We supply gait-training equipment to rehabilitation clinics. They ask us for a lower-limb walking exoskeleton, in which a person who cannot move their legs practises standing and walking on crutches, with a therapist behind.

1. Wearers: up to 100 kg and 1.60 to 1.85 m tall, with hips 360 to 440 mm wide, waists of 750 to 1000 mm and thighs of 500 to 620 mm round. A therapist resets it between wearers with hand tools.
2. Effort: 150 Nm at a knee in rising from a chair, and 90 Nm at a hip in walking. Hips move from 15 degrees back to 115 forward, and knees from straight to 115 degrees, at 150 degrees a second.
3. Supply: 48 V, carried on the machine, for one hour of walking. Batteries are changed without tools.
4. Mass: 24.2 kg at most, including a pair of forearm crutches. The machine's weight must not hang on the wearer.
5. It stands out no more than 100 mm beyond the wearer's hips, to pass wheelchair arms and crutches.
6. The wearer gets in sideways from a wheelchair.
7. If power fails or is cut, a standing wearer must not sink down.
8. The therapist steadies the wearer by hand from behind, with up to 300 N on each side.
9. No moving joint may take in a 12 mm fingertip.
10. It is used indoors, on floors that are not quite flat. The pads come off for washing.
11. We need 100 a year, at a works cost of 20,000 euros or less. The maker is a precision machining shop with two fitters, and there is no money for moulds or dies.

## Design

**What the wearer asks of each leg**

Thigh and shank are each close to 0.245 of stature, so the two leg lengths must adjust over about 392 to 453 mm. Rising sets the peak torque, walking the steady torque and the fatigue.

**Design decisions**

1. **Power hips and knees only.** Powered ankles would add two motors, screws and guides: 2 × 0.82 kg = 1.6 kg before any housing. Mass and cost both rule them out. The ankles are sprung.

2. **Lay the motors along trunk and thigh.** Of the 100 mm beside the hip, padding and its disc take 15. A 50 × 40 mm frameless motor set across the limb is 52 mm long over its windings. That leaves 33 mm for reducer and joint, and a forked joint on two bearings takes 52 mm by itself. Laid along trunk or thigh, the same motor fits a slim pod. The machine then stands out about 85 mm, measured over the cable at the hip.

3. **Drive a crank with a roller screw.** The rotor turns an 8 × 2 mm planetary roller screw directly.
   - Thrust: 0.85 Nm × 2π / 0.002 m × 0.88 = 2.35 kN.
   - Ratio on a 45 mm crank: 2π × 45 / 2 = 141:1.
   - Life at 7.5 kN dynamic rating: (7.5 / 2.35)³ = 32 million turns. A ball screw of this size carries much less and would not last.

4. **Fix the housing and guide the nut.** A swinging actuator would need room to swing and could not be part of the leg's frame. Here the nut sits in a carriage on a size 12 linear guide, and twin steel rods drive the crank. At 90 degrees of the hip the rods push sideways with 0.55 of the thrust, and the guide takes this, not the nut.

5. **Use one drive four times.** Motor, screw, brake, rotor shaft, motor housing, carriage, guide and pivot bearings are common to hips and knees. This serves the cost aim and gives two fitters one routine. Two milled 7075 cheeks, a spine and a back wall, which at the knee is the thigh strut, form each housing. Each driven joint turns on two needle bearings of 15 kN static rating, against an estimated 9 kN at worst. The hip drives lean back 10 degrees, so that the knee pods pass in deep flexion. Metal stops end each stroke.

6. **Shut the mouth of the housing.** The crank must swing out of an opening. Its round lobe passes the housing's lip within 7 mm. Once the lobe has turned past, a shield between the rods follows the lip.

7. **Hold hips and knees without power.** Each motor has a 3 Nm spring-applied brake. With the knee at 90 degrees it holds 3 × 2π / 0.002 × 0.0385 m = 363 Nm, and at least 225 Nm anywhere. With the hip 15 degrees back it holds 3 × 2π / 0.002 × 0.027 = 254 Nm. Leaving the hips without would save 0.6 kg and two brakes, but they would go free, and the therapist would have to hold the trunk. The therapist stays behind the wearer even so.

8. **Let the machine fit, and open.** Each leg hangs on a slide with 57 mm of travel, giving 342 to 456 mm between the hip pads. An upright hinge swings the leg out by 90 degrees for transfer. Below the hip, abduction and thigh rotation are each locked by a pin, and free when it is drawn. Thigh and shank telescope from 385 to 465 mm and are clamped.

9. **Put steel where the leg is thin.** The inner tubes and the spigot below the knee are tempered 42CrMo4. At the spigot, an estimated 133 Nm in walking on a section modulus of 620 mm³ is 215 MPa, too much for aluminium at every step. The outer members are 7075.

10. **Let the foot settle.** Two 123 N/mm springs on 36 mm arms give 2 × 123 × 36² N·mm per radian, or 5.6 Nm a degree. They are fitted 6.7 mm short and move 6.3 mm at 10 degrees, so neither goes slack. Urethane buffers soften the ends, and a rubber block lets the sole lie flat. The pivot is 7075: commercially pure titanium is weaker and heavier. The footplates carry the machine's weight to the floor.

11. **Make the backpack part of the frame.** A pelvic beam, a 3 mm back plate and two spars form the frame and, with a thin cover, the computer case. Hip torque enters each spar through two 8 mm dowels 40 mm apart: 150 / 0.040 = 3.75 kN, or 75 MPa of shear. The handles are 15.9 mm tube. 300 N sideways at mid-grip, shared by two legs at 66 mm, puts 9.9 Nm on 155 mm³ at each pin hole, or 64 MPa.

12. **Supply, stop and cables.** Two 6 Ah packs flank the case. Each slides on two pins on to a plug and is locked by thumb screws. A stop button cuts drive power and lets the brakes close. On each leg one cable takes power and data to the hip drive, and a second takes them on to the knee. The second hangs in a loop beside the thigh, as slack for the length setting. A resistor takes returned energy: 58² / 4.7 = 716 W.

**Making a hundred sets a year**

- Cheeks, cranks, beam, forks and footplates: milled 7075, pocketed or hollowed where the loads allow. Pocket corners are rounded for the cutter.
- Motor housings, shafts, inner leg tubes and spigots: turned. The outer shank tubes are sawn from stock tube. Crank pins, pivot shafts and ankle pins are hardened, then ground.
- Back plate, crank lids and other flat sheet parts: laser cut.
- Pods, battery shells, heel cups and sensor caps: printed in PA12, since no mould can be paid for.
- Belt, straps and cuffs: cut and sewn. Hip, back, shin and instep pads are held by hook and loop; belt and thigh cuffs come off by screws.
- Bought: motors, screws, guides, bearings, brakes, springs, packs, buckles and crutches.

**Assembly and service**

1. Build screw, thrust bearings and rotor as one spindle on the bench.
2. Bond the stator, shim the bearings, insert the spindle from below, and fit end cap, brake and servo board.
3. Add guide, carriage, spine, first rod, shield and first cheek. Tighten the nut only after the screw has lined it up.
4. Add crank, second rod, web and second cheek, then the joint sensor.
5. Join beam, back plate and spars, and fit the boards. Hang the slides, hip drives and upper thigh tubes. Build each leg from knee drive to foot on the bench, lay its leads, close its knee pod, and slide it on to the thigh tube.
6. Connect the cables at the hips, close the hip pods and the case, and fit pads, belt and batteries.

For service, the pods come off by two screws each, and once a drive is opened, its spindle comes out past the bonded stator. Set the hip width with the machine seated, so that the leg's weight is off the slide.

**Check against the brief**

The model below still lacks the faster winding, the stronger servo boards, and the heavier hip motors that may be needed, all under check 2. It isn't released for wearers until the load tests, the finger probe and the trial of cuff against belt are passed.

1. Fit: met. Leg lengths 385 to 465 mm, hips 342 to 456 mm, waists 700 to 1080 mm, thighs 455 to 690 mm. Resetting with hand tools: met, by hexagon keys and lock pins. The 100 kg rating is to be proved by load test.
2. Effort and movement:
   - Knee, 150 Nm: met by motor and screw, missed by the servo boards. Peak thrust is 2.2 × 2π / 0.002 × 0.88 = 6.1 kN. The least lever in the range asked for is 29 mm, with the knee straight: 174 Nm. But 2.2 Nm takes 8 × 2.2 / 0.85 = 21 A, and the boards give 13 A: 147 Nm at 90 degrees, and 110 Nm straight. They must give 18 A for 150 Nm throughout.
   - Hip, 90 Nm: missed as a continuous rating at the ends. It holds from 2 to 100 degrees. At 15 degrees back the lever is 27 mm and gives 64 Nm; the motor's peak covers the rest for short times. Unless the winding's heat over a whole stride proves bearable, the hips need a heavier motor, rated 0.85 × 90 / 64 = 1.2 Nm.
   - Range: met by the joints, at -20 to 120 and 0 to 130 degrees. The belt's tabs end in plain webbing. Steel rings to pull them by would be pressed by the thigh cuff beyond about 123 degrees; with the thigh set to 392 mm, 38 mm shorter than drawn, from about 110, inside the range asked for. The wearer may not feel it. The hip's metal stop stands at 120 degrees, as further on the cuff would only press deeper into the belt. Cuff and belt, though soft, still meet inside the range: their pressure must be tried on someone short and stout who can feel it.
   - Speed: met at 48 V, but missed once the packs fall below about 47 V. 3700 rpm × 2 mm is 123 mm/s; on the longest lever, 46.4 mm, that is 152 degrees a second. The motors need a faster winding, giving 3650 rpm on nearly empty packs; its higher current must be checked against the servo boards.
3. One hour: to be tested. With the hip brakes the machine draws an estimated 10.3 A. Packs of 5 Ah each would fall just short; at 6 Ah each, 12 Ah lasts about 70 minutes. 48 V supply (46.8 V nominal) and tool-free battery change: met.
4. Mass: missed. The estimate is 29.6 kg with crutches, 22% over, before any heavier motors. No cheap change saves the 5.4 kg: can the buyer accept it, as the floor carries it? Weight carried to the floor: met.
5. Stand-out: met when standing, about 85 mm. With the hip bent, the cable there has slack and may bulge further: to be tested.
6. Sideways entry: met, 90 degrees.
7. Power failure: met. In the range asked for, the brakes hold at least 225 Nm at a knee, against 150, and 254 Nm at a hip, against 90. At the narrowest hip setting the hip pods, tall enough for the brakes, pass close by the batteries as the legs swing out. Battery shells 8 mm wider would touch them.
8. Handles: to be tested. The tube is strong enough, at 64 MPa against a yield of at least 110 MPa for 6061-T4, but the spars' pocketed walls need a load test.
9. Fingers: to be tested with a probe.
10. Uneven floors: to be tested. Washable pads: met. Seams are only lapped, so it is for indoor use.
11. Cost: not costed. Bought parts, machining and fitting must be added up against the 20,000 euros before release. The common drive, printed covers and unpowered ankles serve it; the hip brakes add to it. Moulds and dies: none needed, beyond a simple former for the shin shells. A hundred a year with two fitters: not shown; the hours to assemble a first machine must be timed.

design.py (build123d, millimetres) builds the pieces and their assembly, and ends with product, the parts list, where each made piece names the folder of its shop programs. Its other words: bodies: what moves as one, the first standing still; joins: how the copies of a body hold; joints: a tree, each at 0 in the pose drawn; stops: copies that meet at the end of a range; loops: pins that close a linkage; couples: gears, screws, belts and cables; springs: their two ends; order: each copy with the way it comes from, and how far; show: about six seconds of the product at work; beside: lies by the product; bends: pressed aside as the other moves; yearly: how many are made in a year; spec: the ratings, loads, sizes and flows of such a product; drives: what moves each axis; tools: tool points with their payload; balances: it walks, flies, swims or balances; harnesses: wires and cables with their ends, holds and runs, cut to length; tolerances: datums, sizes and fits that matter, by piece. Part 1 of 6:

FILE: design.py
"""Lower-limb walking exoskeleton: four roller-screw drives, sprung ankles, telescoping legs and a backpack."""
import math
from collections import defaultdict, namedtuple
from contextlib import contextmanager

from build123d import *


# ---------------------------------------------------------------- skeleton and pose
HIP_X = 212                       # middle of each hip fork, at the narrowest setting
WIDTH_TRAVEL = 57                 # 342 to 456 mm between the hip pads
THIGH, SHANK = 430, 405
LINK_MIN, LINK_MAX = 385, 465
ANKLE_HEIGHT = 115
HIP_TILT = 10                     # lets the knee pod pass in deep flexion
HIP_RANGE, KNEE_RANGE = (-20, 120), (0, 130)
ADDUCTION, ABDUCTION = 2, 22
TURN_IN, TURN_OUT = 5, 30
ENTRY_SWING = 90
ANKLE_REST, ANKLE_SWING = 6, 10
LEAN, STOOP = 5, 3
FLEXION = {"left": (8, 11), "right": (15, 38)}   # hip, knee

# ---------------------------------------------------------------- drive: x along the pivot, y toward the screw, z toward the motor
Drive = namedtuple("Drive", "head rod bow crank_angle brake pod bolt bolts turns throat ties shield")
HIP = Drive(head=153, rod=110, bow=9, crank_angle=22 - HIP_TILT, brake=24, pod=151, bolt=8, bolts=(72, 100, 128), turns=tuple(HIP_TILT - a for a in HIP_RANGE),
            throat=(-50, -32, -30), ties=((38, 8), (55, 9)), shield=((9, 11, 1), (9, 16, 1), (55, 28, 60), (80, 26, 1), (80, 22, 1), (58, 3, 6), (45, 3, 10)))
KNEE = Drive(head=188, rod=145, bow=12, crank_angle=38, brake=24, pod=151, bolt=6, bolts=(72, 112, 152), turns=tuple(-a for a in KNEE_RANGE),
             throat=(-45, -42, -30), ties=((58, 11), (73, 13)), shield=((13, 10.5, 0.5), (13, 12.5, 0.5), (35, 8.5, 85), (87, 22.5, 1), (87, 18, 1), (70, 7, 10), (46, 4, 10)))
SCREW_Y, SCREW_D, SCREW_LEAD, SCREW_LENGTH = 70, 8, 2, 148    # planetary roller screw: 32 million turns at the rated 2.35 kN
CRANK_R, LINK_PIN, PIN_END = 45, 10, 8                        # 141:1 with the crank square to the rod
CHEEK_OUT, CHEEK_FLOOR, CHEEK_PAD, CHEEK_EDGE, SKIRT_X, BOSS_X = 21.5, 18.8, 15, 0.8, 20.4, 26
CHEEK_SKIN, CHEEK_RIM, CHEEK_RIB = 1.2, 2.5, (73, 2)          # the cheeks are pocketed from inside; the rib's place and width
FORK_R, CHEEK_EDGE_END, HOUSING_BACK, HOUSING_FRONT = 28, 32, 17, 116
PIVOT_BEARING = (25, 32, 12)      # HK2512, 38 apart: 15 kN static each, against 5 kN in walking and 9 kN at worst
PIVOT_SEAT_X, PIVOT_LIP_D, PIVOT_HALF, PIVOT_PRESS, PIVOT_BORE, PIVOT_COLLAR = 13, 28, 24, 0.04, 20.5, (28, 2)
THRUST_WASHER, MAGNET, MAGNET_PLUG, MAGNET_X = (25.2, 38, 1), (6, 3), (21.5, 5), 23.3
END_PLAY = 0.3                    # of cranks and ankle pivots between their thrust washers
HUB_HALF = PIVOT_SEAT_X - THRUST_WASHER[2] - END_PLAY / 2
CAP_R, CAP_SCREW_R, CAP_SCREWS, CAP_ANGLE = 26.5, 21, (-50, 50, 180), 62   # the screws, from the line of the sensor's lead
SENSOR_WIRE_R = 60
HIP_PAD_D, HIP_PAD_X, HIP_PAD_T = 84, 5, 8
SENSOR_R, SENSOR_T = 25, 1
CRANK_HALF, HUB_R, LOBE_R, EYE_R, NEEDLE_D = 13.5, 25, 57, 12, 14
CRANK_WALL, CRANK_FLOOR, CRANK_LID_T, CRANK_LEDGE = 3, 2, 0.91, 1.8   # the cranks are hollow, and shut by a flush lid
ROD_X, ROD_T, ROD_WIDTH, ROD_EYE = 14, 4, 14, 9.5
ROD_SLOT_W, ROD_SLOTS = 5, {HIP: ((30, 45), (82, 97)), KNEE: ((46, 61),)}   # along the rods' middles, from the carriage
TRUNNION_D, TRUNNION_PLAY, ROD_BUSH, BUSH_EYE, EYE_BLEND = 22, 0.03, 25, 17, 30   # the two bushes bear 11 to 18 MPa at 90 Nm, and 23 to 32 in rising
LIP_Y, ROD_WAY = 61, 73           # the spine's lip, and the back of the rods' way past it
SCREW_GROOVE = SCREW_D / 2 + 0.75
WEB_Y, WEB_BOLT_Y, WEB_DOWEL = 40, 29, (29, 86)
MOUNT_DOWEL, MOUNT_DOWEL_SEAT, MOUNT_DOWELS = (6, 16), 10, [(36.5, z) for z in (62, 118)]   # they key the hip's inner cheek to the entry link
SPINE_DROP, SPINE_IN, SPINE_SCREW_Y = 153, 104.6, 109.5
SPINE_SCREWS, SPINE_DOWEL = (-127, -52, -2), -102             # from the motor's foot
SPINE_WALL, SPINE_RIB = 1.8, 5                                # between its bosses the spine is a tee
RAIL_Y, RAIL_FROM, RAIL_TO, RAIL_PITCH = 107, -151, 6, 25     # size 12 miniature guide
RAIL_SCREWS = [-139.5 + RAIL_PITCH * k for k in range(6)]
BLOCK_Y = 24                                                  # the guide block's top, from the screw
BLOCK_SCREWS = [(x, z) for x in (-10, 10) for z in (-10, 10)]
CARRIAGE_HALF, NUT_D, NUT_LENGTH, NUT_FLANGE = 6.5, 21, 31, 6
NUT_SCREWS = [(x, y) for x in (-6, 6) for y in (-14, 14)]
CLAMP_SCREW = {HIP: (38, 144), KNEE: (29, 170)}
TOP_CLIP, TOP_CLIP_REACH, TOP_CLIP_ANGLE = (10, 23), 10, 15
CLAMP_REACH, CLAMP_RISE, CLAMP_TOP, BUS_D, LEAD_D = 13, 12, 14.5, 9, 3.2
CLIP_T, CLIP_SPACER = 1.6, CLAMP_RISE - BUS_D / 2 - 1.5

# motor: z from its foot, along the screw
MOTOR_D, MOTOR_SHOULDER, MOTOR_TOP, MOTOR_FLAT, MOTOR_FOOT = 56, 15, 87, 16.5, 23.3
MOTOR_COLLAR, MOTOR_SCREW_Y, MOTOR_SCREW_Z = 3, 19.5, 9
MOTOR_WAIST_D, MOTOR_WAIST = 52.4, (25.5, 67.5)
THRUST_BEARING = (10, 30, 18)     # 7200 B pair, back to back, 17.75 to 18.00 wide
THRUST_SHIM = (22, 29.9, 0.3)     # packed to 0.30 to 0.60 for each pair as measured, so that the seated retainer nips the rings by up to 0.05
THRUST_TOP = MOTOR_COLLAR + THRUST_BEARING[2]
MOTOR_FLOOR, RETAINER_T, RETAINER_SCREWS = 24.5, 4, [(x, y) for x in (-13, 13) for y in (-13.5, 13.5)]
STATOR_D, STATOR_Z, STATOR_STACK, ROTOR_BORE, ROTOR_D = 50, 32, 40, 14, 27
ROTOR_FOOT, CROSS_PIN_Z, LEAD_HOLE_Z, LEAD_HOLE_ANGLE = 25.5, 28.3, 75, 310
END_CAP_Z, END_CAP_TOP, END_SCREW_Z, END_SCREWS = 79, 88.5, 82.5, (30, 150, 270)
TAIL_BEARING = (8, 16, 5)         # 688
BRAKE_R, BRAKE_GRIP, BRAKE_HUB_R, SET_SCREW_Z = 28, 15, 9, 12   # 3 Nm holds 363 Nm at 90 degrees of the knee, 265 at 120 and 227 at 130, against 150
BRAKE_KEY, KEY_FLOOR, KEY_Z = (2, 12), 2.8, 9                   # DIN 6885 A, for the 8 mm shaft
POST_R, POST_HEIGHT, POSTS, BRAKE_SCREWS = 21, 7, (90, 210, 330), (0, 120, 240)
BOARD_T, SERVO_R, SERVO_TAB = 1.6, 28, (15.5, -42.5)
POD_R, POD_BACK, POD_WALL, POD_FOOT, POD_SCREW_Z = 34, 15, 2, -8, 20.5
POD_RELIEF = (-41, 125)           # the back of the knee pod is set in above here, to pass the hip knuckle
VENT_Z, VENT_PITCH, POD_SEAM = 34, 9, (1, 0.5)   # the seam runs over the pod's middle: width and depth

# ---------------------------------------------------------------- hip knuckle and thigh
KNUCKLE_Z, KNUCKLE_HALF, TONGUE_HALF, LOCK_RISE = 62, 20, 11, 26   # the lock pin draws out over the knee pod at the shortest thigh
HINGE_PIN, HINGE_SEAT, HINGE_BORE, HINGE_BUSH = 11.97, 11.93, 12.02, 14   # 12 f7, as the wrapped bushes ask; its press seat; a bush as fitted
LOCK_D, LOCK_GRIPS, LOCK_NOSE = 6, (35, 40, 80), 7   # the balls spring out to 7 across, just past the grip
LOCK_WINDOW = (9, 10.5, 3.3)      # behind the hip crank's fork: it frees the balls however the pin is turned, and clears its nose
THIGH_INSET, SOCKET_R, SOCKET_DROP, SOCKET_DEPTH, SOCKET_BORE = 8, 17, 62, 42, 23
TURN_STOP_Z, TURN_LOCK_Z, LINK_CLAMP_Z, THRUST_T = -36, -46, -19, 1.5
THIGH_TUBE_D, THIGH_TUBE_LENGTH, STUB_D, STUB_FILLET = 25, 182, 20, 1.6
THIGH_BORES = ((22, 52), (20, 170))   # from below, across and deep
STUB_BORE = 11
THIGH_SHOULDER = KNUCKLE_Z + SOCKET_DROP + THRUST_T
STRUT_BACK, STRUT_ROUND, STRUT_NECK_D, STRUT_TOP, STRUT_BORE = 18, 10, 29, 231, 158
STRUT_HOLLOW = (20, 187)          # the bore runs on into the tail
COLLAR_HALF, COLLAR_R, COLLAR_KEY_X, COLLAR_EAR, COLLAR_SCREW_Y, SLIT = 13, 19.5, 20.5, 10, 24, 2
THIGH_COLLAR_Z = KNEE.head + MOTOR_SHOULDER + COLLAR_HALF
KEY_D, KEYWAY_W, THIGH_KEYWAY, SHANK_KEYWAY, TICK_PITCH, TICK_DEPTH = 5, 5.1, 1.65, 1.65, 10, 0.1
THIGH_KEY_X, SHANK_KEY_X = 21, 21.5   # the key screws' seats: their tips stand 1.5 in the bores
BRACE_X, BRACE_SCREW_Y, BRACE_T, CUFF_DROOP = 28, 10, 7.94, 12   # 110 MPa in the brace at the rated torque and the shortest thigh

# ---------------------------------------------------------------- shank, ankle and foot
SHANK_INSET, NECK_HALF, NECK_END = 8, 15, 103
SPIGOT_HALF, SPIGOT_BORE, SPIGOT_PIN = 36, 17.5, 18   # a steel spigot, half in the crank and half in the tube, pinned in each
SHANK_TUBE_D, SHANK_BORE, SHANK_TUBE_END, TUBE_SLIT = 28.575, 22, 290, (3.5, 26)   # 1 1/8 inch tube
SHANK_COLLAR_Z = SHANK_TUBE_END - COLLAR_HALF
SHANK_ROD_LENGTH, ROD_BORE, ROD_SOCKET, ROD_PIN_Z = 179, 17, 42, -33   # 70 mm stay in the tube at the longest setting
SHIN_Z, SHIN_FRONT, SHIN_SCREW, SHIN_SEAM = 137, 60, 10, (-68, 1.6, 0.4)   # the line across the arm's edges: place, width and depth
LEG_AXIS = 88                     # from the strut to the middle of shin and foot
ANKLE_STEM, STEM_HALF, ANKLE_HALF, ANKLE_ARM, FORK_HALF, FORK_WAIST, FORK_FLOOR = 66, 15, 14, (-5, 7), 22, 16.5, -34
ANKLE_BEARING, ANKLE_PIN_BORE = (16, 22, 12), 12                    # HK1612, 42 apart: 9.7 kN static each, against 4.1 kN in single stance
ANKLE_WASHER, WASHER_SEAT_X = (16.2, 26, 1.5), 12.9                 # thrust washers, sunk in the pivot's faces
FORK_GAP, FORK_BOSS_X, FORK_BOSS_R = WASHER_SEAT_X + ANKLE_WASHER[2] + END_PLAY / 2, 27, 19.5
FORK_FOOT = 15                    # the waist begins below the crown of the arch
ANKLE_CAP_T, ANKLE_CAP_SCREW_R, ANKLE_CAP_SCREWS = 1.9, 15.3, (90, 210, 330)
ANKLE_TAIL, ANKLE_STOP_Y = 62, 14                                   # the pivot's tail, and the fork's lands that it meets
BUFFER, BUFFER_Y, BUFFER_Z = (25, 20, 8), 20, -40                   # from 7.5 degrees on; with the springs they bear 176 Nm short of the lands
SPRING_Y, SPRING_D, SPRING_BORE, SPRING_FITTED, SPRING_FLOOR = 36, 25, 12.5, 57.3, -69   # 64 free and 123 N/mm: 5.6 Nm a degree
SEAT_HUB, SEAT_RIM, SEAT_DIMPLE, SPRING_SCREW = 3, 1.5, 10, (8, 25)   # each spring's seat rocks on the ball end of its screw
SEAT_BALL_Z = SEAT_HUB - SEAT_DIMPLE / 2 + SPRING_SCREW[0] / math.sqrt(2)   # the ball's centre in the 90 degree dimple
TREAD_T, MIDSOLE_T, FOOTPLATE_T, GRIP_T, ANKLE_BLOCK_T = 3, 5, 11, 1, 5
ANKLE_SLEEVE, SOLE_WASHER = (6.2, 9, 15), (6.4, 17, 3)   # the fork's screws clamp these, and squeeze the rubber block by 20%
PLATE_TOP = -ANKLE_HEIGHT + TREAD_T + MIDSOLE_T + FOOTPLATE_T
HEEL_Y, TOE_Y, FORK_LENGTH, FORK_SCREW_Y = 85, -215, 56, 44
FORK_SCREWS = [(x, y) for x in (-13, 13) for y in (-FORK_SCREW_Y, FORK_SCREW_Y)]
HEEL_SCREWS = [(x, y) for x in (-30, 30) for y in (-32, 12)]
SOLE_SKIN, SOLE_RIM = 1.5, 2      # the footplate is pocketed from below; its ribs (x, y, width) fan out from the ankle to ball and heel
SOLE_RIBS = [((-88, -215, 1.6), (-88, -140, 2), (-50, -92, 13), (-15, -46, 34), (-13, -20, 8), (-13, 0, 5), (-13, 44, 3)),
             ((-40, -190, 1.6), (-88, -140, 2), (-32, -106, 8), (-12, -72, 14), (13, -44, 12), (24, -30, 7), (25, 44, 1.6)),
             ((-135, -190, 1.6), (-88, -140, 3), (-60, -32, 4), (-42, 48, 3), (-40, 85, 1.6)),
             ((-150, -140, 1.6), (-25, -140, 1.6)), ((-118, -88, 1.6), (-118, 12, 1.6), (-88, 48, 2), (-130, 75, 1.6)),
             ((-150, -88, 1.6), (-74, -88, 1.6)), ((-145, -32, 1.6), (-60, -32, 3), (-13, -44, 10), (13, -44, 16)),
             ((-145, 12, 1.6), (-52, 12, 1.6)), ((-88, 48, 5), (-13, 44, 28), (13, 44, 12))]
FORCE_SENSORS, FORCE_SENSOR_D, FOOT_WIRE, SOLE_BRANCH = (-140, 48), 36, (0, 63), (-42, 48)
HEEL_HALF, HEEL_WALL, HEEL_FLOOR, HEEL_SKIN, INSTEP_RIVET, INSTEP_TILT = 50, 3, 4, 2, (-12, 30), 25   # the upper of each strap's two rivets

# ---------------------------------------------------------------- torso: origin between the hips, y to the back
BACK_Y, BACK_T, BACK_PAD_T, PAD_COVER_T = 131.5, 3.04, 21, 1
PLATE_FRONT = BACK_Y - BACK_T
TAPE_T = 1                        # hook tape and loop tape, each, pressed shut
PAD_FRONT = PLATE_FRONT - 2 * TAPE_T - BACK_PAD_T
BACK_TAPE, BACK_TAPES = (120, 25), (41, 233, 542)
BACK_WINDOWS = ((76, 60, 84), (64, 110, 220), (68, 252, 294), (68, 306, 414), (68, 449, 487), (68, 499, 523))   # behind the pad: reach, foot and top
TAIL_WINDOW = (16, 76, -64, 0)    # behind the sacral pad, clear of the tail's root: inner edge, reach, foot and top
PAD_VENT_D, PAD_VENT_PITCH = 20, 29
BACK_FILM = (72, 247, 528, 0.5)   # shuts the windows behind the boards: reach, foot, top and thickness
BEAM_HALF, BEAM_BACK, BEAM_Z, BEAM_FLANGE = 124, 170, 72, 10
BEAM_SKIN, BEAM_POCKETS = 3, ((1.5, 60), (75, 104))                 # the flanges are pocketed but for the lugs' roots and the ends
SLIDE_HALF, SLIDE_NOSE, WIDTH_SCREWS = 20, 16, (20, 55)
ENTRY_X, ENTRY_Y, ENTRY_LOCK_X, ENTRY_HALF, ENTRY_NOSE = 160, 148, 138, 38, (28, 134)
ENTRY_WEB = 2
BEAM_SCREW_Z = (BEAM_Z - 25, BEAM_Z + 25)
SPAR_X, SPAR_HALF, SPAR_BACK, SPAR_LEG, SPAR_TOP = 76.5, 4, 214, 199, 545
BEAM_SCREWS = [(side * x, z) for side in (-1, 1) for x in (19, 57, SPAR_X, 96) for z in BEAM_SCREW_Z]
SPAR_FOOT = BEAM_Z + SLIDE_HALF + BEAM_FLANGE
SPAR_STEP, SPAR_ROUND = SPAR_FOOT + 3, 10
LUG_T, LUG_BACK, LUG_Y = 10, 194, 184                               # the beam's lugs, on which the spars' legs lie flat
LUG_DOWELS, LUG_SCREWS = (51, 91), (64, 78)
SPAR_WINDOWS = ((244, 302), (308, 368), (416, 462), (468, 514))
SPAR_SKIN, SPAR_RIBS = 1.6, (305, 465)
SPAR_SCREWS, COVER_SCREWS = (114, 205, 392, 521), (140, 520)
BATTERY_X, BATTERY_Y, BATTERY_Z, BATTERY_LID_T = 166, (134, 195), (226, 541), 3   # the hip pods pass the shells as the legs swing out
BATTERY_MID, BATTERY_WALL, PACK_LENGTH = 162, 1.6, 250
BATTERY_SCREWS, BATTERY_SOCKET_Z = (262, 505), 392
BATTERY_EAR_Y, BATTERY_DRAW, DOCK_SCREW, PACK_PLUG = 204, 12, 14, (11, 19)
BATTERY_PINS = [(161, z) for z in (236, 531)]
LID_SCREWS = [(y + side * 15, z) for side in (-1, 1) for y, z in BATTERY_PINS]
HANDLE_D, HANDLE_WALL, HANDLE_Z, HANDLE_REACH, HANDLE_BEND = 15.875, 1.6, (310, 460), 285, 48
SIDE_RAIL_D, SIDE_RAIL_X, SIDE_RAIL_Z, SIDE_RAIL_HALF, SIDE_RAIL_BOW, SIDE_RAIL_SPLAY = 7.938, (86.5, 96.5), 205, 268, 45, 75   # they stay behind the pad's face
SIDE_RAIL_WALL, RAIL_BLOCK_HALF, RAIL_BLOCK_END, RAIL_SOCKET = 0.9, 6.5, 4.5, 16
SIDE_RAIL_SCREW, SIDE_RAIL_END = SIDE_RAIL_HALF - RAIL_BLOCK_END, SIDE_RAIL_HALF - 2 * RAIL_BLOCK_END
HANDLE_FOOT, HANDLE_BOSS, HANDLE_SCREWS, HANDLE_PIN_Y, HANDLE_LUG = (202, 226), 10, (208, 17), 219, 8
STRAP_ANCHORS, ANCHOR_PITCH, ANCHOR_PLATE = ((66, 583), (88, 235)), 12, (25, 26, 1.52)   # two rivets clamp each webbing under a plate
STRAP_RIVETS = [(x, z + side * ANCHOR_PITCH / 2) for x, z in STRAP_ANCHORS for side in (-1, 1)]
TETHER_EYE = (13, 42, 583)
COVER_T, STOP_Z, SWITCH_Z, LEAD_NOTCH, COVER_VENTS = 0.91, 250, 190, 40, range(296, 360, 9)
COVER_BACK = SPAR_BACK + COVER_T
RESISTOR, RESISTOR_FOOT, RESISTOR_Z = (66, 48, 26), 3.5, 146      # on the inside of the cover, away from wearer and cells
RESISTOR_SCREWS = [(x, y) for x in (-17.5, 17.5) for y in (-19.5, 19.5)]
POWER_BOARD, POWER_Z, COMPUTER_BOARD, COMPUTER_Z, BOARD_INSET = (120, 130), 360, (100, 60), 468, 5
STANDOFF = 10
TRUNK_CLAMP, LEAD_CLAMP = (38, 232), (LEAD_NOTCH - CLAMP_REACH, 532)
PENDANT, PENDANT_Z, PENDANT_BOARD, PENDANT_FLOOR, PENDANT_LEAD_Z = (70, 130, 22), 445, (56, 100), 12, 16
CRADLE_Z, CRADLE_T, CRADLE_RIVET = PENDANT_Z - PENDANT[1] / 2, 4.1, (44, 15)
CRADLE_HEIGHT, PENDANT_LID, LID_SEAT = 55, 4, 1.2
PENDANT_SCREWS = [(x, y) for x in (-26, 26) for y in (-56, 56)]
PENDANT_KEYS = [(x, y) for x in (-12, 12) for y in (-22, -4)]
DISPLAY, DISPLAY_Y = (38, 28), 24
BELT_Z, BELT_WIDTH, BELT_HALF, BELT_FRONT, BELT_STRAPS, TAB_END = 123, 170, 156, -118, (80, 160), -8
BELT_BAR, BELT_BAR_X, BELT_SCREWS, BELT_NIP = (15, 164, 6.35), 88, (112, 140, 168, 196), 0.3   # a bar nips each half on the back plate
BELT_FOLD, BELT_SLANT, BELT_LOIN_R = 4.7, 26, 55   # it folds round the bar, and slants out between wearer and side rails
FACING_T, LINER_T = 3, 5          # padded cuffs: a fabric facing, and foam toward the wearer
CLOTH_T = 1.5                     # the facing of belt and shoulder straps, which only steady the trunk
BINDING, SEAM = (6, 0.8), (1.2, 0.25)   # width and height of a bound edge; width and depth of a row of stitches
WEBBING_T, WEBBING_W, BUCKLE_BAR = 1.5, 25, (5, 4.6)   # the bar that the webbing goes round
WEBBING_Y, WEBBING_FOLD = PLATE_FRONT - WEBBING_T / 2, 1.5 * WEBBING_T
STERNUM_STRAP, STERNUM_HANG = (105, 20, 1.5), 62
CRUTCH_LENGTH = 985
CRUTCHES = [((730, -255), (462, -190)), ((-595, -260), (-285, -130))]   # under the tip, under the grip

# ---------------------------------------------------------------- sockets on the boards, and their nets from pin 1 on
BUS_NETS = ["+48V", "+12V", "CANH", "GND", "+12V_SAFE", "CANL"]
PHASE_NETS, THERMISTOR_NETS, BRAKE_NETS = ["U", "V", "W"], ["WINDING", "GND"], ["BRAKE_FEED", "BRAKE"]
SENSOR_NETS, FOOT_NETS = ["+3V3", "GND", "ANGLE"], ["+3V3", "TOE", "+3V3", "HEEL"]
PENDANT_NETS = ["+12V", "GND", "CANH", "CANL"]
COMPUTER_NETS = PENDANT_NETS + ["RUN", "PRECHARGE", "PACK_SENSE", "BUS_LEVEL", "SAFE_LEVEL"]
STOP_NETS, THERMOSTAT_NETS, RESISTOR_NETS = ["+12V", "+12V_SAFE", "+12V", "STOP_B"], ["STOP_B", "COOL"], ["DUMP", "VBUS"]
BUS_SOCKETS, PHASE_SOCKET = [(-7.3, -36), (7.3, -36)], (-3, -22)
SERVO_SOCKETS = {"J4": (22, -2), "J5": (-16.5, -18.5), "J6": (-9, 21), "J7": (10, 20)}   # thermistor, brake, joint sensor, foot
PACK_SOCKET, LEG_SOCKET_X, PANEL_SOCKETS = (47, -44), TRUNK_CLAMP[0] - CLAMP_REACH, [(-7, -59), (7, -59)]
COMPUTER_SOCKETS, RESISTOR_SOCKET = [(30, -23), (-34, 22)], (30, -20)

POCKET_R, SMALL_POCKET_R = 5, 3.5   # corners of the lightening pockets
PITCH = {3: 0.5, 4: 0.7, 5: 0.8, 6: 1, 8: 1.25}
CLEAR = {3: 3.4, 4: 4.5, 5: 5.5, 6: 6.6, 8: 9}
X, Y, Z = Vector(1, 0, 0), Vector(0, 1, 0), Vector(0, 0, 1)
CUT, KEEP = Mode.SUBTRACT, Mode.INTERSECT


# ================================================================ sketches
def polar(r, degrees):
    return r * math.cos(math.radians(degrees)), r * math.sin(math.radians(degrees))


def rounded_corner(before, corner, after):
    """Start, middle and end of the arc that rounds a corner (u, v, r); the corner alone if it has no r."""
    p = Vector(*corner[:2])
    if len(corner) < 3 or not corner[2]:
        return [p]
    a, b = (Vector(*before[:2]) - p).normalized(), (Vector(*after[:2]) - p).normalized()
    half, r = math.acos(a.dot(b)) / 2, corner[2]
    return [p + a * (r / math.tan(half)), p + (a + b).normalized() * (r / math.sin(half) - r), p + b * (r / math.tan(half))]


def closed(stations):
    edges = []
    for here, following in zip(stations, stations[1:] + stations[:1]):
        if len(here) == 3:
            edges.append(Edge.make_three_point_arc(*here))
        if (here[-1] - following[0]).length > 1e-6:
            edges.append(Edge.make_line(here[-1], following[0]))
    face = Face(Wire(edges))
    return face if face.normal_at().Z > 0 else -face


def outline(*corners):
    """A sketch through corners (u, v), or (u, v, r) where they are rounded."""
    return closed([rounded_corner(corners[k - 1], c, corners[(k + 1) % len(corners)]) for k, c in enumerate(corners)])


def wrap(*circles):
    """A sketch drawn anticlockwise round circles (u, v, r) like a belt; a negative r is a hollow."""
    normals = [math.degrees(math.atan2(b[1] - a[1], b[0] - a[0]) - math.acos((a[2] - b[2]) / math.dist(a[:2], b[:2])))
               for a, b in zip(circles, circles[1:] + circles[:1])]
    stations = []
    for k, (u, v, r) in enumerate(circles):
        sweep = (normals[k] - normals[k - 1]) % 360 - (360 if r < 0 else 0)
        stations.append([Vector(u, v) + Vector(*polar(r, normals[k - 1] + sweep * f)) for f in ((0, 0.5, 1) if r else (0,))])
    return closed(stations)


def disc(d, u=0, v=0):
    return Face(Wire.make_circle(d / 2, Plane((u, v, 0))))


def rect(u0, u1, v0, v1, r=0):
    return outline((u0, v0, r), (u1, v0, r), (u1, v1, r), (u0, v1, r))


def centred(width, height, r=0):
    return rect(-width / 2, width / 2, -height / 2, height / 2, r)


def both_sides(*corners):
    return outline(*corners, *[(-c[0], *c[1:]) for c in reversed(corners)])


def slot(a, b, width):
    return wrap((*a, width / 2), (*b, width / 2))


def hexagon(across):
    return outline(*[polar(across / math.sqrt(3), 60 * k) for k in range(6)])


def blend(r, first, *others):
    """Sketches merged into one, with the inside corners rounded for a cutter."""
    face = (first + others).face()
    inside = lambda v: sum(face.is_inside(Vector(v) + Vector(*polar(0.2, 7 + 15 * k))) for k in range(24))
    return face.fillet_2d(r, [v for v in face.vertices() if inside(v) > 12])


def shrunk(sketch, by):
    """A sketch drawn in by so much all round, or out if that is negative."""
    face = Face(sketch.face().outer_wire().offset_2d(-by))
    return face if face.normal_at().Z > 0 else -face


def pockets(region, r, *kept):
    """The cells of a region between the ribs and bosses that are kept, with corners of radius r; those too small for the cutter stay solid."""
    cells = (region - list(kept) if kept else region).faces()
    return Sketch([shrunk(shrunk(cell, r), -r) for cell in cells if cell.outer_wire().distance_to(cell.center(CenterOf.MASS)) > r + 0.2])


def ribs(*runs):
    """Each runs through points (u, v, width)."""
    return [wrap((*a[:2], a[2] / 2), (*b[:2], b[2] / 2)) for run in runs for a, b in zip(run, run[1:])]


# ================================================================ features of the part that is being built
def pad_x(sketch, x0, x1, mode=Mode.ADD):
    """Extrudes a sketch in (y, z) from x0 to x1."""
    extrude(Plane.YZ.offset(x0) * sketch, x1 - x0, dir=X, mode=mode)


def pad_y(sketch, y0, y1, mode=Mode.ADD):
    """Extrudes a sketch in (x, z) from y0 to y1."""
    extrude(Plane.XZ.offset(-y0) * sketch, y1 - y0, dir=Y, mode=mode)


def pad_z(sketch, z0, z1, mode=Mode.ADD):
    """Extrudes a sketch in (x, y) from z0 to z1."""
    extrude(Plane.XY.offset(z0) * sketch, z1 - z0, dir=Z, mode=mode)


Bore = namedtuple("Bore", "kind at way d depth sink blind")
HOLE_TABLE, PROFILES = [], []     # the drawing's hole table and turned profiles, which the programs read


def turned(*profile):
    """Revolves corners (r, z) about z."""
    PROFILES.append(profile)
    revolve(Plane.XZ * outline(*profile), Axis.Z)


def hole(at, way, d, depth, kind="drill", sink=0, blind=False):
    """A hole from its mouth along a way. kind: drill, ream, socket (reamed down to the drill's point), bore, flat, tap or mouth (the far end of another); sink: diameter of a 90 degree mouth."""
    HOLE_TABLE.append(Bore(kind, tuple(at), tuple(way), d, depth, sink, blind))
    r = d / 2
    corners = [(0, 0), *([(sink / 2, 0), (r, sink / 2 - r)] if sink else [(r, 0)]), (r, depth)]
    if blind and kind in ("tap", "ream"):
        r, depth = (round(d - PITCH[d], 1) / 2, depth + 3 * PITCH[d]) if kind == "tap" else (r - 0.25, depth + 1)
        corners += [(r, corners[-1][1]), (r, depth)]
    corners.append((0, depth + (0.6 * r if blind else 0)))
    plane = Plane(at, z_dir=way)
    revolve(plane * (Plane.XZ * outline(*corners)), Axis(at, way), mode=CUT)


def tapped(at, way, m, depth, blind=True):
    hole(at, way, m, depth, "tap", blind=blind)


def reamed(at, way, d, depth, blind=False):
    """H7, with a lead-in."""
    hole(at, way, d, depth, "ream", d + 0.8, blind)


def countersunk(at, way, m, depth):
    """For ISO 10642."""
    hole(at, way, CLEAR[m], depth, sink=2.24 * m)


def handed(hand):
    if hand < 0:
        mirror(about=Plane.YZ, mode=Mode.REPLACE)


# A strap, pad or rolled sheet: its middle follows corners in (x, y), and edges(s, point) gives the z of its two edges.
# Seams cross it at marks, on its left face (1) or its right (-1). A mark is the number of a stretch and a share of it.
Band = namedtuple("Band", "corners thick edges end_r holes windows seams face", defaults=(0, (), (), (), 1))
Stretch = namedtuple("Stretch", "s start heading length turn")


def stretches(corners):
    """The straights and arcs of an open path."""
    stations = [[Vector(*corners[0])], *[rounded_corner(*corners[k - 1:k + 2]) for k in range(1, len(corners) - 1)], [Vector(*corners[-1])]]
    ways = [(Vector(*b[:2]) - Vector(*a[:2])).normalized() for a, b in zip(corners, corners[1:])]
    found, s = [], 0
    for k, way in enumerate(ways):
        found.append(Stretch(s, stations[k][-1], way, (stations[k + 1][0] - stations[k][-1]).dot(way), 0))
        s += found[-1].length
        if k + 1 < len(ways):
            turn = math.atan2(way.cross(ways[k + 1]).Z, way.dot(ways[k + 1]))
            found.append(Stretch(s, stations[k + 1][0], way, abs(turn) * corners[k + 1][2], turn))
            s += found[-1].length
    return found


def station(stretch, share):
    """Length so far, point and left-hand normal at a share of a stretch."""
    left, s = Z.cross(stretch.heading), stretch.s + share * stretch.length
    if not stretch.turn:
        return s, stretch.start + stretch.heading * (share * stretch.length), left
    swung = left.rotate(Axis.Z, math.degrees(stretch.turn * share))
    return s, stretch.start + (left - swung) * (stretch.length / stretch.turn), swung


def at_mark(corners, mark):
    path = stretches(corners)
    k = min(int(mark), len(path) - 1)
    return station(path[k], mark - k)


def beside(corners, out):
    """A path so far to the right of another."""
    path, moved = stretches(corners), []
    for k, corner in enumerate(corners):
        a, b = [path[n].heading.cross(Z) for n in (max(2 * k - 2, 0), min(2 * k, len(path) - 1))]
        p = Vector(*corner[:2]) + (a + b) * (out / (1 + a.dot(b)))
        moved.append((p.X, p.Y, *[r + math.copysign(1, path[2 * k - 1].turn) * out for r in corner[2:]]))
    return moved


def portion(corners, start, end, run_out=1):
    """A path between two marks; where it begins or ends in an arc, it runs out straight."""
    path, found = stretches(corners), []

    def ahead(mark, by):
        _, p, left = at_mark(corners, mark)
        return tuple(p + left.cross(Z) * by)[:2]
    for k in range(1, len(path), 2):
        a, b, r = max(start, k), min(end, k + 1), corners[(k + 1) // 2][2]
        if b > a:
            found.append((*ahead(a, r * math.tan(abs(path[k].turn) * (b - a) / 2)), r))
    return [ahead(start, -(int(start) % 2)), *found, ahead(end, run_out * (1 - math.ceil(end) % 2))]


def stepped(first, *others):
    """Paths joined end to end, where a strap steps from one layer to another."""
    for path in others:
        first = [*first[:-1], (*first[-1], 6), (*path[0], 6), *path[1:]]
    return first


def layer_on(band, out, thick, width, start, end, end_r=0):
    """A liner, tape or binding that follows a band between two marks, with its middle so far toward the band's seamed face."""
    corners, under = portion(beside(band.corners, -band.face * out), start, end), portion(band.corners, start, end)
    path, base = stretches(corners), stretches(under)
    before = at_mark(band.corners, start)[0] - int(start) % 2

    def edges(s, p):
        k = max(k for k, stretch in enumerate(path) if stretch.s <= s)
        s, p, _ = station(base[k], (s - path[k].s) / path[k].length)
        middle = sum(band.edges(before + s, p)) / 2
        return middle - width / 2, middle + width / 2
    return Band(corners, thick, edges, end_r)


def binding(band, start, end):
    """Drawn on the band's middle; a copy is sewn along each edge. Its fold round the edge is left off."""
    return layer_on(band, (band.thick + BINDING[1]) / 2, BINDING[1], BINDING[0], start, end)


def make_band(band):
    path, half = stretches(band.corners), band.thick / 2
    with BuildPart() as part:
        for k, stretch in enumerate(path):
            marks = [station(stretch, n / 8) for n in range(9)]
            spans = [band.edges(s, p) for s, p, _ in marks]
            sections = [Plane(p, x_dir=left, z_dir=left.cross(Z)) * rect(-half, half, *span) for (_, p, left), span in zip(marks, spans)]
            if not stretch.turn:
                r0, r1 = band.end_r * (k == 0), band.end_r * (k == len(path) - 1)
                flat = outline((0, spans[0][0], r0), (stretch.length, spans[8][0], r1), (stretch.length, spans[8][1], r1), (0, spans[0][1], r0))
                extrude(Plane(stretch.start, x_dir=stretch.heading, z_dir=stretch.heading.cross(Z)) * flat, half, both=True)
            elif spans[0] == spans[4] == spans[8]:
                centre = stretch.start + marks[0][2] * (stretch.length / stretch.turn)
                revolve(sections[0], Axis(centre, Z * stretch.turn), abs(math.degrees(stretch.turn)))
            else:
                loft(sections)
        for k, along, z, d in band.holes:
            _, p, left = station(path[k], along / path[k].length % 1)
            hole(p + Z * z - left * (half + 0.2), left, d, band.thick + 0.4)
        for k, *window in band.windows:
            extrude(Plane(path[k].start, x_dir=path[k].heading, z_dir=path[k].heading.cross(Z)) * rect(*window), half, both=True, mode=CUT)
        for s, p, left in (at_mark(band.corners, mark) for mark in band.seams):
            low, high = band.edges(s, p)
            out = left * band.face
            extrude(Plane(p + out * (half - SEAM[1]), x_dir=Z, z_dir=out) * rect(low + BINDING[0], high - BINDING[0], -SEAM[0] / 2, SEAM[0] / 2), 1, mode=CUT)
    return part.part


def level(z0, z1):
    return lambda s, p: (z0, z1)


def curved(width, hand, *marks):
    """Edges of a strap whose middle wanders sideways through marks (s, z)."""
    def edges(s, p):
        middle = hand * sum(z * math.prod((s - b) / (a - b) for b, _ in marks if b != a) for a, z in marks)
        return middle - width / 2, middle + width / 2
    return edges


def ring(u, v, half_u, half_v, r):
    """Corners of a cuff about (u, v), with arcs of radius r between flats; it closes on the inner side."""
    a, b = half_u + r, half_v + r
    return [(u - a, v - 0.5), (u - a, v - b, r), (u + a, v - b, r), (u + a, v + b, r), (u - a, v + b, r), (u - a, v + 0.5)]


def lap(u, v, flats, r, way, reach):
    """Corners of a layer on a cuff about (u, v), from just past its gap round to the front; way is the sign of y there."""
    x, y = u - flats[0] - r, v + way * (flats[1] + r)
    return [(x, v + way * 6), (x, y, r), (u + flats[0] + reach, y)]


def closing_tab(u, v, flats, r, way, reach):
    """Corners of a tab that is sewn down behind a cuff's gap, and steps up over the two tapes before it."""
    (x, _), *rest = lap(u, v, flats, r + 2 * TAPE_T, way, reach)
    return [(x + 2 * TAPE_T, v - way * 24), (x + 2 * TAPE_T, v - way * 3, 6), (x, v + way * 3.5, 6), *rest]


# ================================================================ the drive
def spine_sketch(head):
    z = head - SPINE_DROP
    return wrap((LIP_Y, z - 21, 0), (76, z - 21, 0), (HOUSING_FRONT - 8, z + 5, 8), (HOUSING_FRONT, head + MOTOR_SHOULDER, 0),
                (SPINE_IN, head + MOTOR_SHOULDER, 0), (SPINE_IN - 7, z + 2, -7), (73, z - 10, -7), (LIP_Y, z - 17, 0))


def crank_eye(drive):
    return (*polar(CRANK_R, drive.crank_angle), EYE_R)


def flank(circle, side, turn, along):
    """A point so far along the crank's straight flank from its hub to a circle, with the crank turned."""
    u, v, r = circle
    normal = turn + math.degrees(math.atan2(v, u) + side * math.acos((HUB_R - r) / math.hypot(u, v)))
    return tuple(Vector(*polar(HUB_R, normal)) + Vector(*polar(along, normal - side * 90)))[:2]


def web_corners(drive):
    """The wall between the cheeks on the pivot's side, from its tail round to its top. The tail's two flats are the joint's metal stops:
    the crank's flanks land on them at full flexion and at full extension."""
    top, (straight, bent) = drive.head + MOTOR_SHOULDER, drive.turns
    return [*[flank(drive.throat, -1, bent, s) for s in (22, 14)], *[flank(crank_eye(drive), 1, straight, s) for s in (30, 44)],
            (WEB_Y, 62, 4), (WEB_Y, top - 30, 4), (30, top - 16, 7), (30, top)]


def lead_notch():
    """Takes the joint sensor's lead in above the stop.."""
    y, z = polar(SENSOR_WIRE_R, CAP_ANGLE)
    pad_x(slot((y, z), (WEB_Y + 5, z), 8), -CHEEK_PAD, CHEEK_PAD, CUT)


def web_sketch(drive):
    return outline(*web_corners(drive), (HOUSING_BACK, drive.head + MOTOR_SHOULDER), (HOUSING_BACK, 61, 30))


def cheek_screws(drive):
    """(y, z) of the M4 screws into spine and motor."""
    return ([(SPINE_SCREW_Y, drive.head + z) for z in SPINE_SCREWS]
            + [(SCREW_Y + y, drive.head + MOTOR_SCREW_Z) for y in (-MOTOR_SCREW_Y, MOTOR_SCREW_Y)])


def spine_bosses(head):
    """Round the spine's screws and dowel, on the cheeks."""
    return [slot((SPINE_SCREW_Y, head + z), (HOUSING_FRONT, head + z), 12) for z in (*SPINE_SCREWS, SPINE_DOWEL)]


def cheek_pockets(drive, dowels):
    """They spare the way from the bearing to the web's first bolt and dowel, and the ledge under the motor."""
    low, seat, (rib, width) = drive.head - SPINE_DROP, drive.head - MOTOR_COLLAR, CHEEK_RIB
    front, back = HOUSING_FRONT - CHEEK_RIM, HOUSING_BACK + CHEEK_RIM
    mouth = [(33, -4), (73, low - 15)] if drive is KNEE else [(28, -22), (73, low - 18)]
    region = outline(*mouth, (SPINE_IN, low - 2), (front, low + 10), (front, seat), (back, seat), (back, drive.bolts[0]), (WEB_Y + 3, 52), (33, 30))
    web = [(WEB_BOLT_Y, z, 2.24 * drive.bolt + 3) for z in drive.bolts] + [(*WEB_DOWEL, 14), (*CLAMP_SCREW[drive], 10)] + [(*p, 13) for p in dowels]
    return pockets(region, POCKET_R, rect(rib - width / 2, rib + width / 2, -40, seat + 1), *spine_bosses(drive.head), *[slot((y, z), (0, z), d) for y, z, d in web])


def make_cheek(drive, hand, dowels=()):
    """With dowels it is a hip's mount cheek, which lies flat on the entry link."""
    low, top = drive.head - SPINE_DROP, drive.head + MOTOR_SHOULDER
    fork = [(76, low - 21, 0), (HOUSING_FRONT - 8, low + 5, 8), (HOUSING_FRONT, top, 0), (HOUSING_BACK, top, 0), (HOUSING_BACK - 30, 75, -30), (0, 0, FORK_R)]
    skirt = [(*polar(CRANK_R, drive.crank_angle + drive.turns[1]), ROD_EYE + 0.5), (0, 0, CRANK_R + ROD_EYE)]
    posts = [polar(CAP_SCREW_R, CAP_ANGLE + a) for a in CAP_SCREWS]
    seat = drive.head + MOTOR_COLLAR + 0.05
    with BuildPart() as part:
        pad_x(wrap(*fork), CHEEK_PAD, CHEEK_OUT)
        chamfer(part.faces().sort_by(Axis.X)[-1].edges(), CHEEK_EDGE)
        pad_x(wrap(*fork) & disc(2 * CHEEK_EDGE_END), CHEEK_PAD, CHEEK_OUT)   # the chamfer runs out short of the boss
        pad_x(wrap(*fork, *skirt), CHEEK_FLOOR, SKIRT_X)   # covers the rod's whole sweep
        pad_x(disc(2 * CAP_R), CHEEK_OUT, BOSS_X)
        # room for the connecting rod, and the seat of the motor's foot
        pad_x(outline((-6, -40), (ROD_WAY, -40), (ROD_WAY, low - 17.5), (SPINE_IN, low - 2, 5), (SPINE_IN, seat, 5), (WEB_Y + 2, seat, 5),
                      (WEB_Y + 2, 60), (33, 47, 5), (20, 43, 5), (18, 22), (26.5, 9, 3), (21, -8, 8), (8, -21, 8), (-6, -29)), CHEEK_PAD, CHEEK_FLOOR, CUT)
        pad_x(rect(SCREW_Y - MOTOR_FOOT - 0.1, SCREW_Y + MOTOR_FOOT + 0.1, seat - 1, top), CHEEK_PAD, MOTOR_FLAT, CUT)
        pad_x(cheek_pockets(drive, dowels), CHEEK_PAD, CHEEK_OUT - CHEEK_SKIN, CUT)
        pad_x(disc(THRUST_WASHER[1]), PIVOT_SEAT_X, CHEEK_FLOOR)
        hole((PIVOT_SEAT_X, 0, 0), X, PIVOT_BEARING[1] - 0.03, PIVOT_BEARING[2], "bore", PIVOT_BEARING[1] + 0.8)   # R6, for drawn cups in light metal
        pad_x(disc(PIVOT_LIP_D), CHEEK_PAD, BOSS_X, CUT)
        for y, z in cheek_screws(drive):
            countersunk((CHEEK_OUT, y, z), -X, 4, CHEEK_OUT - (MOTOR_FLAT if z > drive.head else CHEEK_PAD))
        for z in drive.bolts:
            if dowels:
                hole((CHEEK_OUT, WEB_BOLT_Y, z), -X, CLEAR[drive.bolt], CHEEK_OUT - CHEEK_PAD)
            else:
                countersunk((CHEEK_OUT, WEB_BOLT_Y, z), -X, drive.bolt, CHEEK_OUT - CHEEK_PAD)
        for y, z in dowels:
            reamed((CHEEK_OUT, y, z), -X, MOUNT_DOWEL[0] + 0.03, CHEEK_OUT - CHEEK_PAD)
        for y, z in (WEB_DOWEL, (SPINE_SCREW_Y, drive.head + SPINE_DOWEL)):
            reamed((CHEEK_PAD, y, z), X, 4.02, 3, True)   # the dowel is pressed in until it stops here
        for y, z in posts:
            tapped((BOSS_X, y, z), -X, 3, 7)
        if not dowels:   # no cable runs on a mount cheek
            tapped((CHEEK_OUT, *CLAMP_SCREW[drive]), -X, 4, CHEEK_OUT - CHEEK_PAD, False)
            hole((CHEEK_OUT, *polar(SENSOR_WIRE_R, CAP_ANGLE)), -X, 5, CHEEK_OUT - CHEEK_PAD)
        handed(hand)
    return part.part


def make_spine():
    """Closes the housing, with its lip half a finger from the crank's lobe, and carries the guide rail; z is measured from the motor's foot."""
    bosses = sorted((RAIL_FROM + 3, *SPINE_SCREWS, SPINE_DOWEL))
    with BuildPart() as part:
        pad_x(spine_sketch(0), -CHEEK_PAD, CHEEK_PAD)
        pad_y(rect(-6.05, 6.05, RAIL_FROM - 1, MOTOR_SHOULDER + 10, 5), SPINE_IN - 5, RAIL_Y, CUT)   # rail bed
        pad_x(disc(7.4, SPINE_IN + 0.2, RAIL_FROM + 1.6), -CHEEK_PAD, CHEEK_PAD, CUT)   # clears the rail's square corners
        for x, y in NUT_SCREWS[1::2]:   # a driver reaches the nut's screws through these
            hole((x, SCREW_Y + y, -SPINE_DROP - 19), Z, 6, 9, "flat")
        for side in (-1, 1):
            pad_x(rect(LIP_Y, ROD_WAY, -SPINE_DROP - 25, -SPINE_DROP), side * (ROD_X - 1), side * CHEEK_PAD, CUT)
            for z0, z1 in zip(bosses, bosses[1:]):
                pad_x(rect(SPINE_IN - 10, HOUSING_FRONT - SPINE_WALL, z0 + 4.5, z1 - 4.5, POCKET_R), side * SPINE_RIB, side * CHEEK_PAD, CUT)
            for z in SPINE_SCREWS:
                tapped((side * CHEEK_PAD, SPINE_SCREW_Y, z), X * -side, 4, 9)
        reamed((CHEEK_PAD, SPINE_SCREW_Y, SPINE_DOWEL), -X, 3.98, 2 * CHEEK_PAD)
        for z in RAIL_SCREWS:
            countersunk((0, HOUSING_FRONT, z), -Y, 3, HOUSING_FRONT - RAIL_Y)
    return part.part


def make_spine_guard():
    with BuildPart() as part:
        pad_z(rect(-CHEEK_PAD - 3, CHEEK_PAD + 3, 7 - SPINE_DROP, MOTOR_SHOULDER - 1, 3), 0, 1)
    return part.part


def make_hip_web():
    with BuildPart() as part:
        pad_x(web_sketch(HIP), -CHEEK_PAD, CHEEK_PAD)
        lead_notch()
        for z in HIP.bolts:
            tapped((CHEEK_PAD, WEB_BOLT_Y, z), -X, HIP.bolt, 2 * CHEEK_PAD, False)
        reamed((CHEEK_PAD, *WEB_DOWEL), -X, 3.98, 2 * CHEEK_PAD)
        for z0, z1 in (HIP.bolts[1:], (HIP.bolts[2], HIP.head + 9)):   # notches below and above the top bolt
            pad_x(rect(HOUSING_BACK + CHEEK_RIM, 60, z0 + 7, z1 - 7, 6.8), -CHEEK_PAD, CHEEK_PAD, CUT)
        for x in (-TOP_CLIP[0], TOP_CLIP[0]):   # for the trunk cable's clip
            tapped((x, TOP_CLIP[1], HIP.head + MOTOR_SHOULDER), -Z, 4, 8)
    return part.part

def make_motor_housing():
    """Screw, thrust bearings and rotor go in from below as one spindle, and come out again past the bonded stator."""
    r, bore, seat, way = MOTOR_D / 2, STATOR_D / 2, THRUST_BEARING[1] / 2, ROTOR_D / 2 + 0.2
    foot, shoulder = MOTOR_COLLAR, THRUST_TOP + THRUST_SHIM[2]
    with BuildPart() as part:
        turned((seat + 0.4, foot), (r, foot), (r, MOTOR_TOP), (bore + 0.5, MOTOR_TOP), (bore - 0.2, MOTOR_TOP - 0.7), (bore - 0.2, STATOR_Z), (bore - 1, STATOR_Z),
               (bore - 1, MOTOR_FLOOR), (way, MOTOR_FLOOR), (way, shoulder), (seat, shoulder), (seat, foot + 0.4))
        pad_z(disc(MOTOR_D + 1) - disc(MOTOR_WAIST_D), *MOTOR_WAIST, CUT)
        hole((0, 0, MOTOR_TOP), -Z, STATOR_D, MOTOR_TOP - STATOR_Z, "bore")
        pad_z(disc(70) - centred(2 * MOTOR_FLAT, 2 * MOTOR_FOOT), 0, MOTOR_SHOULDER, CUT)
        for side in (-1, 1):
            for y in (-MOTOR_SCREW_Y, MOTOR_SCREW_Y):
                tapped((side * MOTOR_FLAT, y, MOTOR_SCREW_Z), X * -side, 4, 10.5)
            tapped((side * r, 0, POD_SCREW_Z), X * -side, 3, 6)
        for p in RETAINER_SCREWS:
            tapped((*p, foot), Z, 4, 11)
        for a in END_SCREWS:
            countersunk((*polar(r, a), END_SCREW_Z), (*polar(-1, a), 0), 3, 3.5)
        hole((*polar(r, LEAD_HOLE_ANGLE), LEAD_HOLE_Z), (*polar(-1, LEAD_HOLE_ANGLE), 0), 7, 5)
    return part.part


def make_bearing_retainer():
    """Seats on the motor's foot, so that its edges key under the cheeks' ledges whatever the bearings' width, and clamps their outer rings against the shim."""
    with BuildPart() as part:
        pad_z(centred(2 * CHEEK_FLOOR - 0.6, 38, 3) - disc(26), 0, RETAINER_T)
        for p in RETAINER_SCREWS:
            countersunk((*p, RETAINER_T), -Z, 4, RETAINER_T)
    return part.part


def make_end_cap():
    pilot, seat, floor = STATOR_D / 2 - 0.02, (TAIL_BEARING[1] - 0.01) / 2, END_CAP_Z + TAIL_BEARING[2] + 0.3
    with BuildPart() as part:
        turned((seat + 0.4, END_CAP_Z), (pilot - 0.5, END_CAP_Z), (pilot, END_CAP_Z + 0.5), (pilot, MOTOR_TOP), (MOTOR_D / 2, MOTOR_TOP),
               (MOTOR_D / 2, END_CAP_TOP), (6.5, END_CAP_TOP), (6.5, floor), (seat, floor), (seat, END_CAP_Z + 0.4))
        for a in END_SCREWS:   # pockets between the screws
            hole((*polar(16.5, a + 35), END_CAP_Z), Z, 13, MOTOR_TOP - END_CAP_Z, "flat")
            hole((*polar(13.5, a + 80), END_CAP_Z), Z, 8, MOTOR_TOP - END_CAP_Z, "flat")
        for a in POSTS + BRAKE_SCREWS:
            tapped((*polar(POST_R, a), END_CAP_TOP), -Z, 3, 6)
        for a in END_SCREWS:
            tapped((*polar(pilot, a), END_SCREW_Z), (*polar(-1, a), 0), 3, 8)
    return part.part


def magnet_z(drive):
    return END_CAP_TOP + drive.brake + 1.5


def key_sketch():
    width, length = BRAKE_KEY
    return slot((0, KEY_Z - (length - width) / 2), (0, KEY_Z + (length - width) / 2), width)


def make_rotor_shaft(drive):
    top, seat = magnet_z(drive) + 2, ROTOR_BORE / 2 - 0.02
    with BuildPart() as part:
        turned((4.3, ROTOR_FOOT), (9, ROTOR_FOOT), (9, STATOR_Z - 1), (seat, STATOR_Z - 1), (seat, 74.5), (seat - 0.5, 75), (5, 75), (5, END_CAP_Z),
               (4, END_CAP_Z), (4, top - 0.3), (3.7, top), (0, top), (0, ROTOR_FOOT))
        reamed((0, 0, ROTOR_FOOT), Z, 8.02, 20, True)
        hole((0, 0, ROTOR_FOOT), Z, 7.5, 47, blind=True)
        hole((0, 0, top), -Z, MAGNET[0] + 0.1, 2, "flat")
        hole((0, -9, CROSS_PIN_Z), Y, 2.98, 18, "ream")
        if drive.brake:
            pad_y(Pos(0, END_CAP_TOP) * key_sketch(), -5, -KEY_FLOOR, CUT)
    return part.part


def make_carriage(stock=0):
    """Hardened, and then ground on its trunnions; stock is what the mill leaves on them."""
    with BuildPart() as part:
        pad_x(outline((-18.5, -CARRIAGE_HALF), (BLOCK_Y - 3, -CARRIAGE_HALF), (BLOCK_Y - 3, -14), (BLOCK_Y, -14), (BLOCK_Y, 14),
                      (BLOCK_Y - 3, 14), (BLOCK_Y - 3, CARRIAGE_HALF), (-18.5, CARRIAGE_HALF)), -CRANK_HALF, CRANK_HALF)
        for x in (-ROD_X - ROD_T, CRANK_HALF):
            pad_x(disc(TRUNNION_D - TRUNNION_PLAY + 2 * stock), x, x + ROD_X + ROD_T - CRANK_HALF)
        ends = part.faces().sort_by(Axis.X)
        chamfer(ends[0].edges() + ends[-1].edges(), 0.3 + stock)
        for side in (-1, 1):
            hole((side * (ROD_X + ROD_T), 0, 0), X * -side, 14, ROD_T - 0.5, "flat")
        pad_z(disc(NUT_D + 0.5), -CARRIAGE_HALF, CARRIAGE_HALF, CUT)   # the nut floats in these until the screw has lined it up
        for p in NUT_SCREWS:
            hole((*p, -CARRIAGE_HALF), Z, CLEAR[4], 2 * CARRIAGE_HALF)
        for x, z in BLOCK_SCREWS:
            hole((x, BLOCK_Y, z), -Y, CLEAR[3], 3)
    return part.part


def rod_ties(drive):
    """Where the twin rods are screwed to the shield between them."""
    return [(drive.rod - s, v) for s, v in drive.ties]


def rod_lean(drive):
    """The least angle between rod and screw."""
    return math.degrees(math.asin((SCREW_Y - CRANK_R) / drive.rod))


def make_rod(drive):
    """Bowed to pass the pivot bearing; the carriage's eye is at the origin."""
    half, length = ROD_WIDTH / 2, drive.rod
    shank = closed([[Vector(0, -half), Vector(length / 2, drive.bow - half), Vector(length, -half)],
                    [Vector(length, half), Vector(length / 2, drive.bow + half), Vector(0, half)]])
    with BuildPart() as part:
        pad_z(blend(7, blend(EYE_BLEND, shank, disc(2 * BUSH_EYE)), disc(2 * ROD_EYE, length)), 0, ROD_T)
        for ends in ROD_SLOTS[drive]:
            pad_z(slot(*[(x, 4 * drive.bow * x * (length - x) / length ** 2) for x in ends], ROD_SLOT_W), 0, ROD_T, CUT)
        hole((0, 0, ROD_T), -Z, ROD_BUSH, ROD_T, "bore", ROD_BUSH + 0.6)
        reamed((length, 0, ROD_T), -Z, PIN_END, ROD_T)
        for p in rod_ties(drive):   # sunk on both faces, so that one rod serves either side
            countersunk((*p, ROD_T), -Z, 3, ROD_T)
            countersunk((*p, 0), Z, 3, ROD_T / 2)
    return part.part


def make_rod_shield(drive):
    """Ties the twin rods. Once the crank's lobe has turned past the spine's lip, its belly follows the lip and keeps the mouth shut.
    x lies along the groove that clears the screw."""
    lean = -rod_lean(drive)
    profile = Rot(0, 0, lean) * outline(*[(drive.rod - s, *rest) for s, *rest in drive.shield])
    with BuildPart() as part:
        pad_z(profile, -ROD_X, ROD_X)
        if drive is HIP:
            pad_z(pockets(shrunk(profile, 2.5) & rect(0, drive.rod, -0.5, 40), SMALL_POCKET_R), -ROD_X, ROD_X, CUT)
        pad_z(rect(0, drive.rod, -SCREW_GROOVE, 40), -SCREW_GROOVE, SCREW_GROOVE, CUT)
        for p in rod_ties(drive):
            for side in (-1, 1):
                tapped(Vector(*p, side * ROD_X).rotate(Axis.Z, lean), Z * -side, 3, 8)   # the drill runs through into the groove
    return part.part


def make_crank_pin():
    """The rods are drawn against its shoulders."""
    r, end, tip = LINK_PIN / 2, PIN_END / 2 - 0.01, ROD_X + ROD_T
    side = [(r, ROD_X - 0.3), (r - 0.3, ROD_X), (end, ROD_X), (end, tip - 0.3), (end - 0.3, tip), (0, tip)]
    with BuildPart() as part:
        turned(*[(u, -z) for u, z in reversed(side)], *side)
    return part.part


def crank_hub(drive, out):
    """The recesses for the thrust washers and the shaft's collar, and the bores of shaft and needle bearings."""
    for side in (-1, 1):
        pad_x(disc(THRUST_WASHER[1] + 2), side * HUB_HALF, side * CRANK_HALF, CUT)
    pad_x(disc(PIVOT_COLLAR[0] + 2), out * (HUB_HALF - PIVOT_COLLAR[1]), out * CRANK_HALF, CUT)
    reamed((HUB_HALF - PIVOT_COLLAR[1] * (out > 0), 0, 0), -X, PIVOT_BEARING[0], 2 * HUB_HALF - PIVOT_COLLAR[1])
    reamed((CRANK_HALF, *polar(CRANK_R, drive.crank_angle)), -X, NEEDLE_D - 0.03, 2 * CRANK_HALF)   # R6; a shouldered mandrel sets the drawn cups' depth


def crank_sketch(drive):
    if drive is HIP:
        limb = [(-KNUCKLE_HALF, -80, 0), (KNUCKLE_HALF, -80, 0), (KNUCKLE_HALF + 7, -54, -7), (*polar(LOBE_R - 8, -50), 8)]
    else:
        limb = [(-NECK_HALF, -NECK_END, 0), (NECK_HALF, -NECK_END, 0), (NECK_HALF + 8, -62, -8)]
    return wrap((0, 0, HUB_R), drive.throat, *limb, (0, 0, LOBE_R - 0.5), crank_eye(drive))


def crank_hollow(drive):
    """In the lobe; it spares the hub, the needle bearings' eye and the way from the hub down to the limb."""
    field = rect(KNUCKLE_HALF - 2, LOBE_R, -27.5, HUB_R) if drive is HIP else rect(2, LOBE_R, -46, 16)
    return pockets(shrunk(crank_sketch(drive), CRANK_WALL) & field, POCKET_R,
                   disc(THRUST_WASHER[1] + 2 + 2 * CRANK_WALL), disc(2 * EYE_R - 1, *crank_eye(drive)[:2]))


def hollow_crank(drive):
    pad_x(crank_hollow(drive), CRANK_FLOOR - CRANK_HALF, CRANK_HALF, CUT)
    pad_x(shrunk(crank_hollow(drive), -CRANK_LEDGE), CRANK_HALF - CRANK_LID_T, CRANK_HALF, CUT)


def make_crank_lid(drive):
    """Keeps fingers out of the hollow as the lobe turns under the cheek."""
    with BuildPart() as part:
        pad_z(shrunk(crank_hollow(drive), 0.2 - CRANK_LEDGE), 0, CRANK_LID_T)
    return part.part
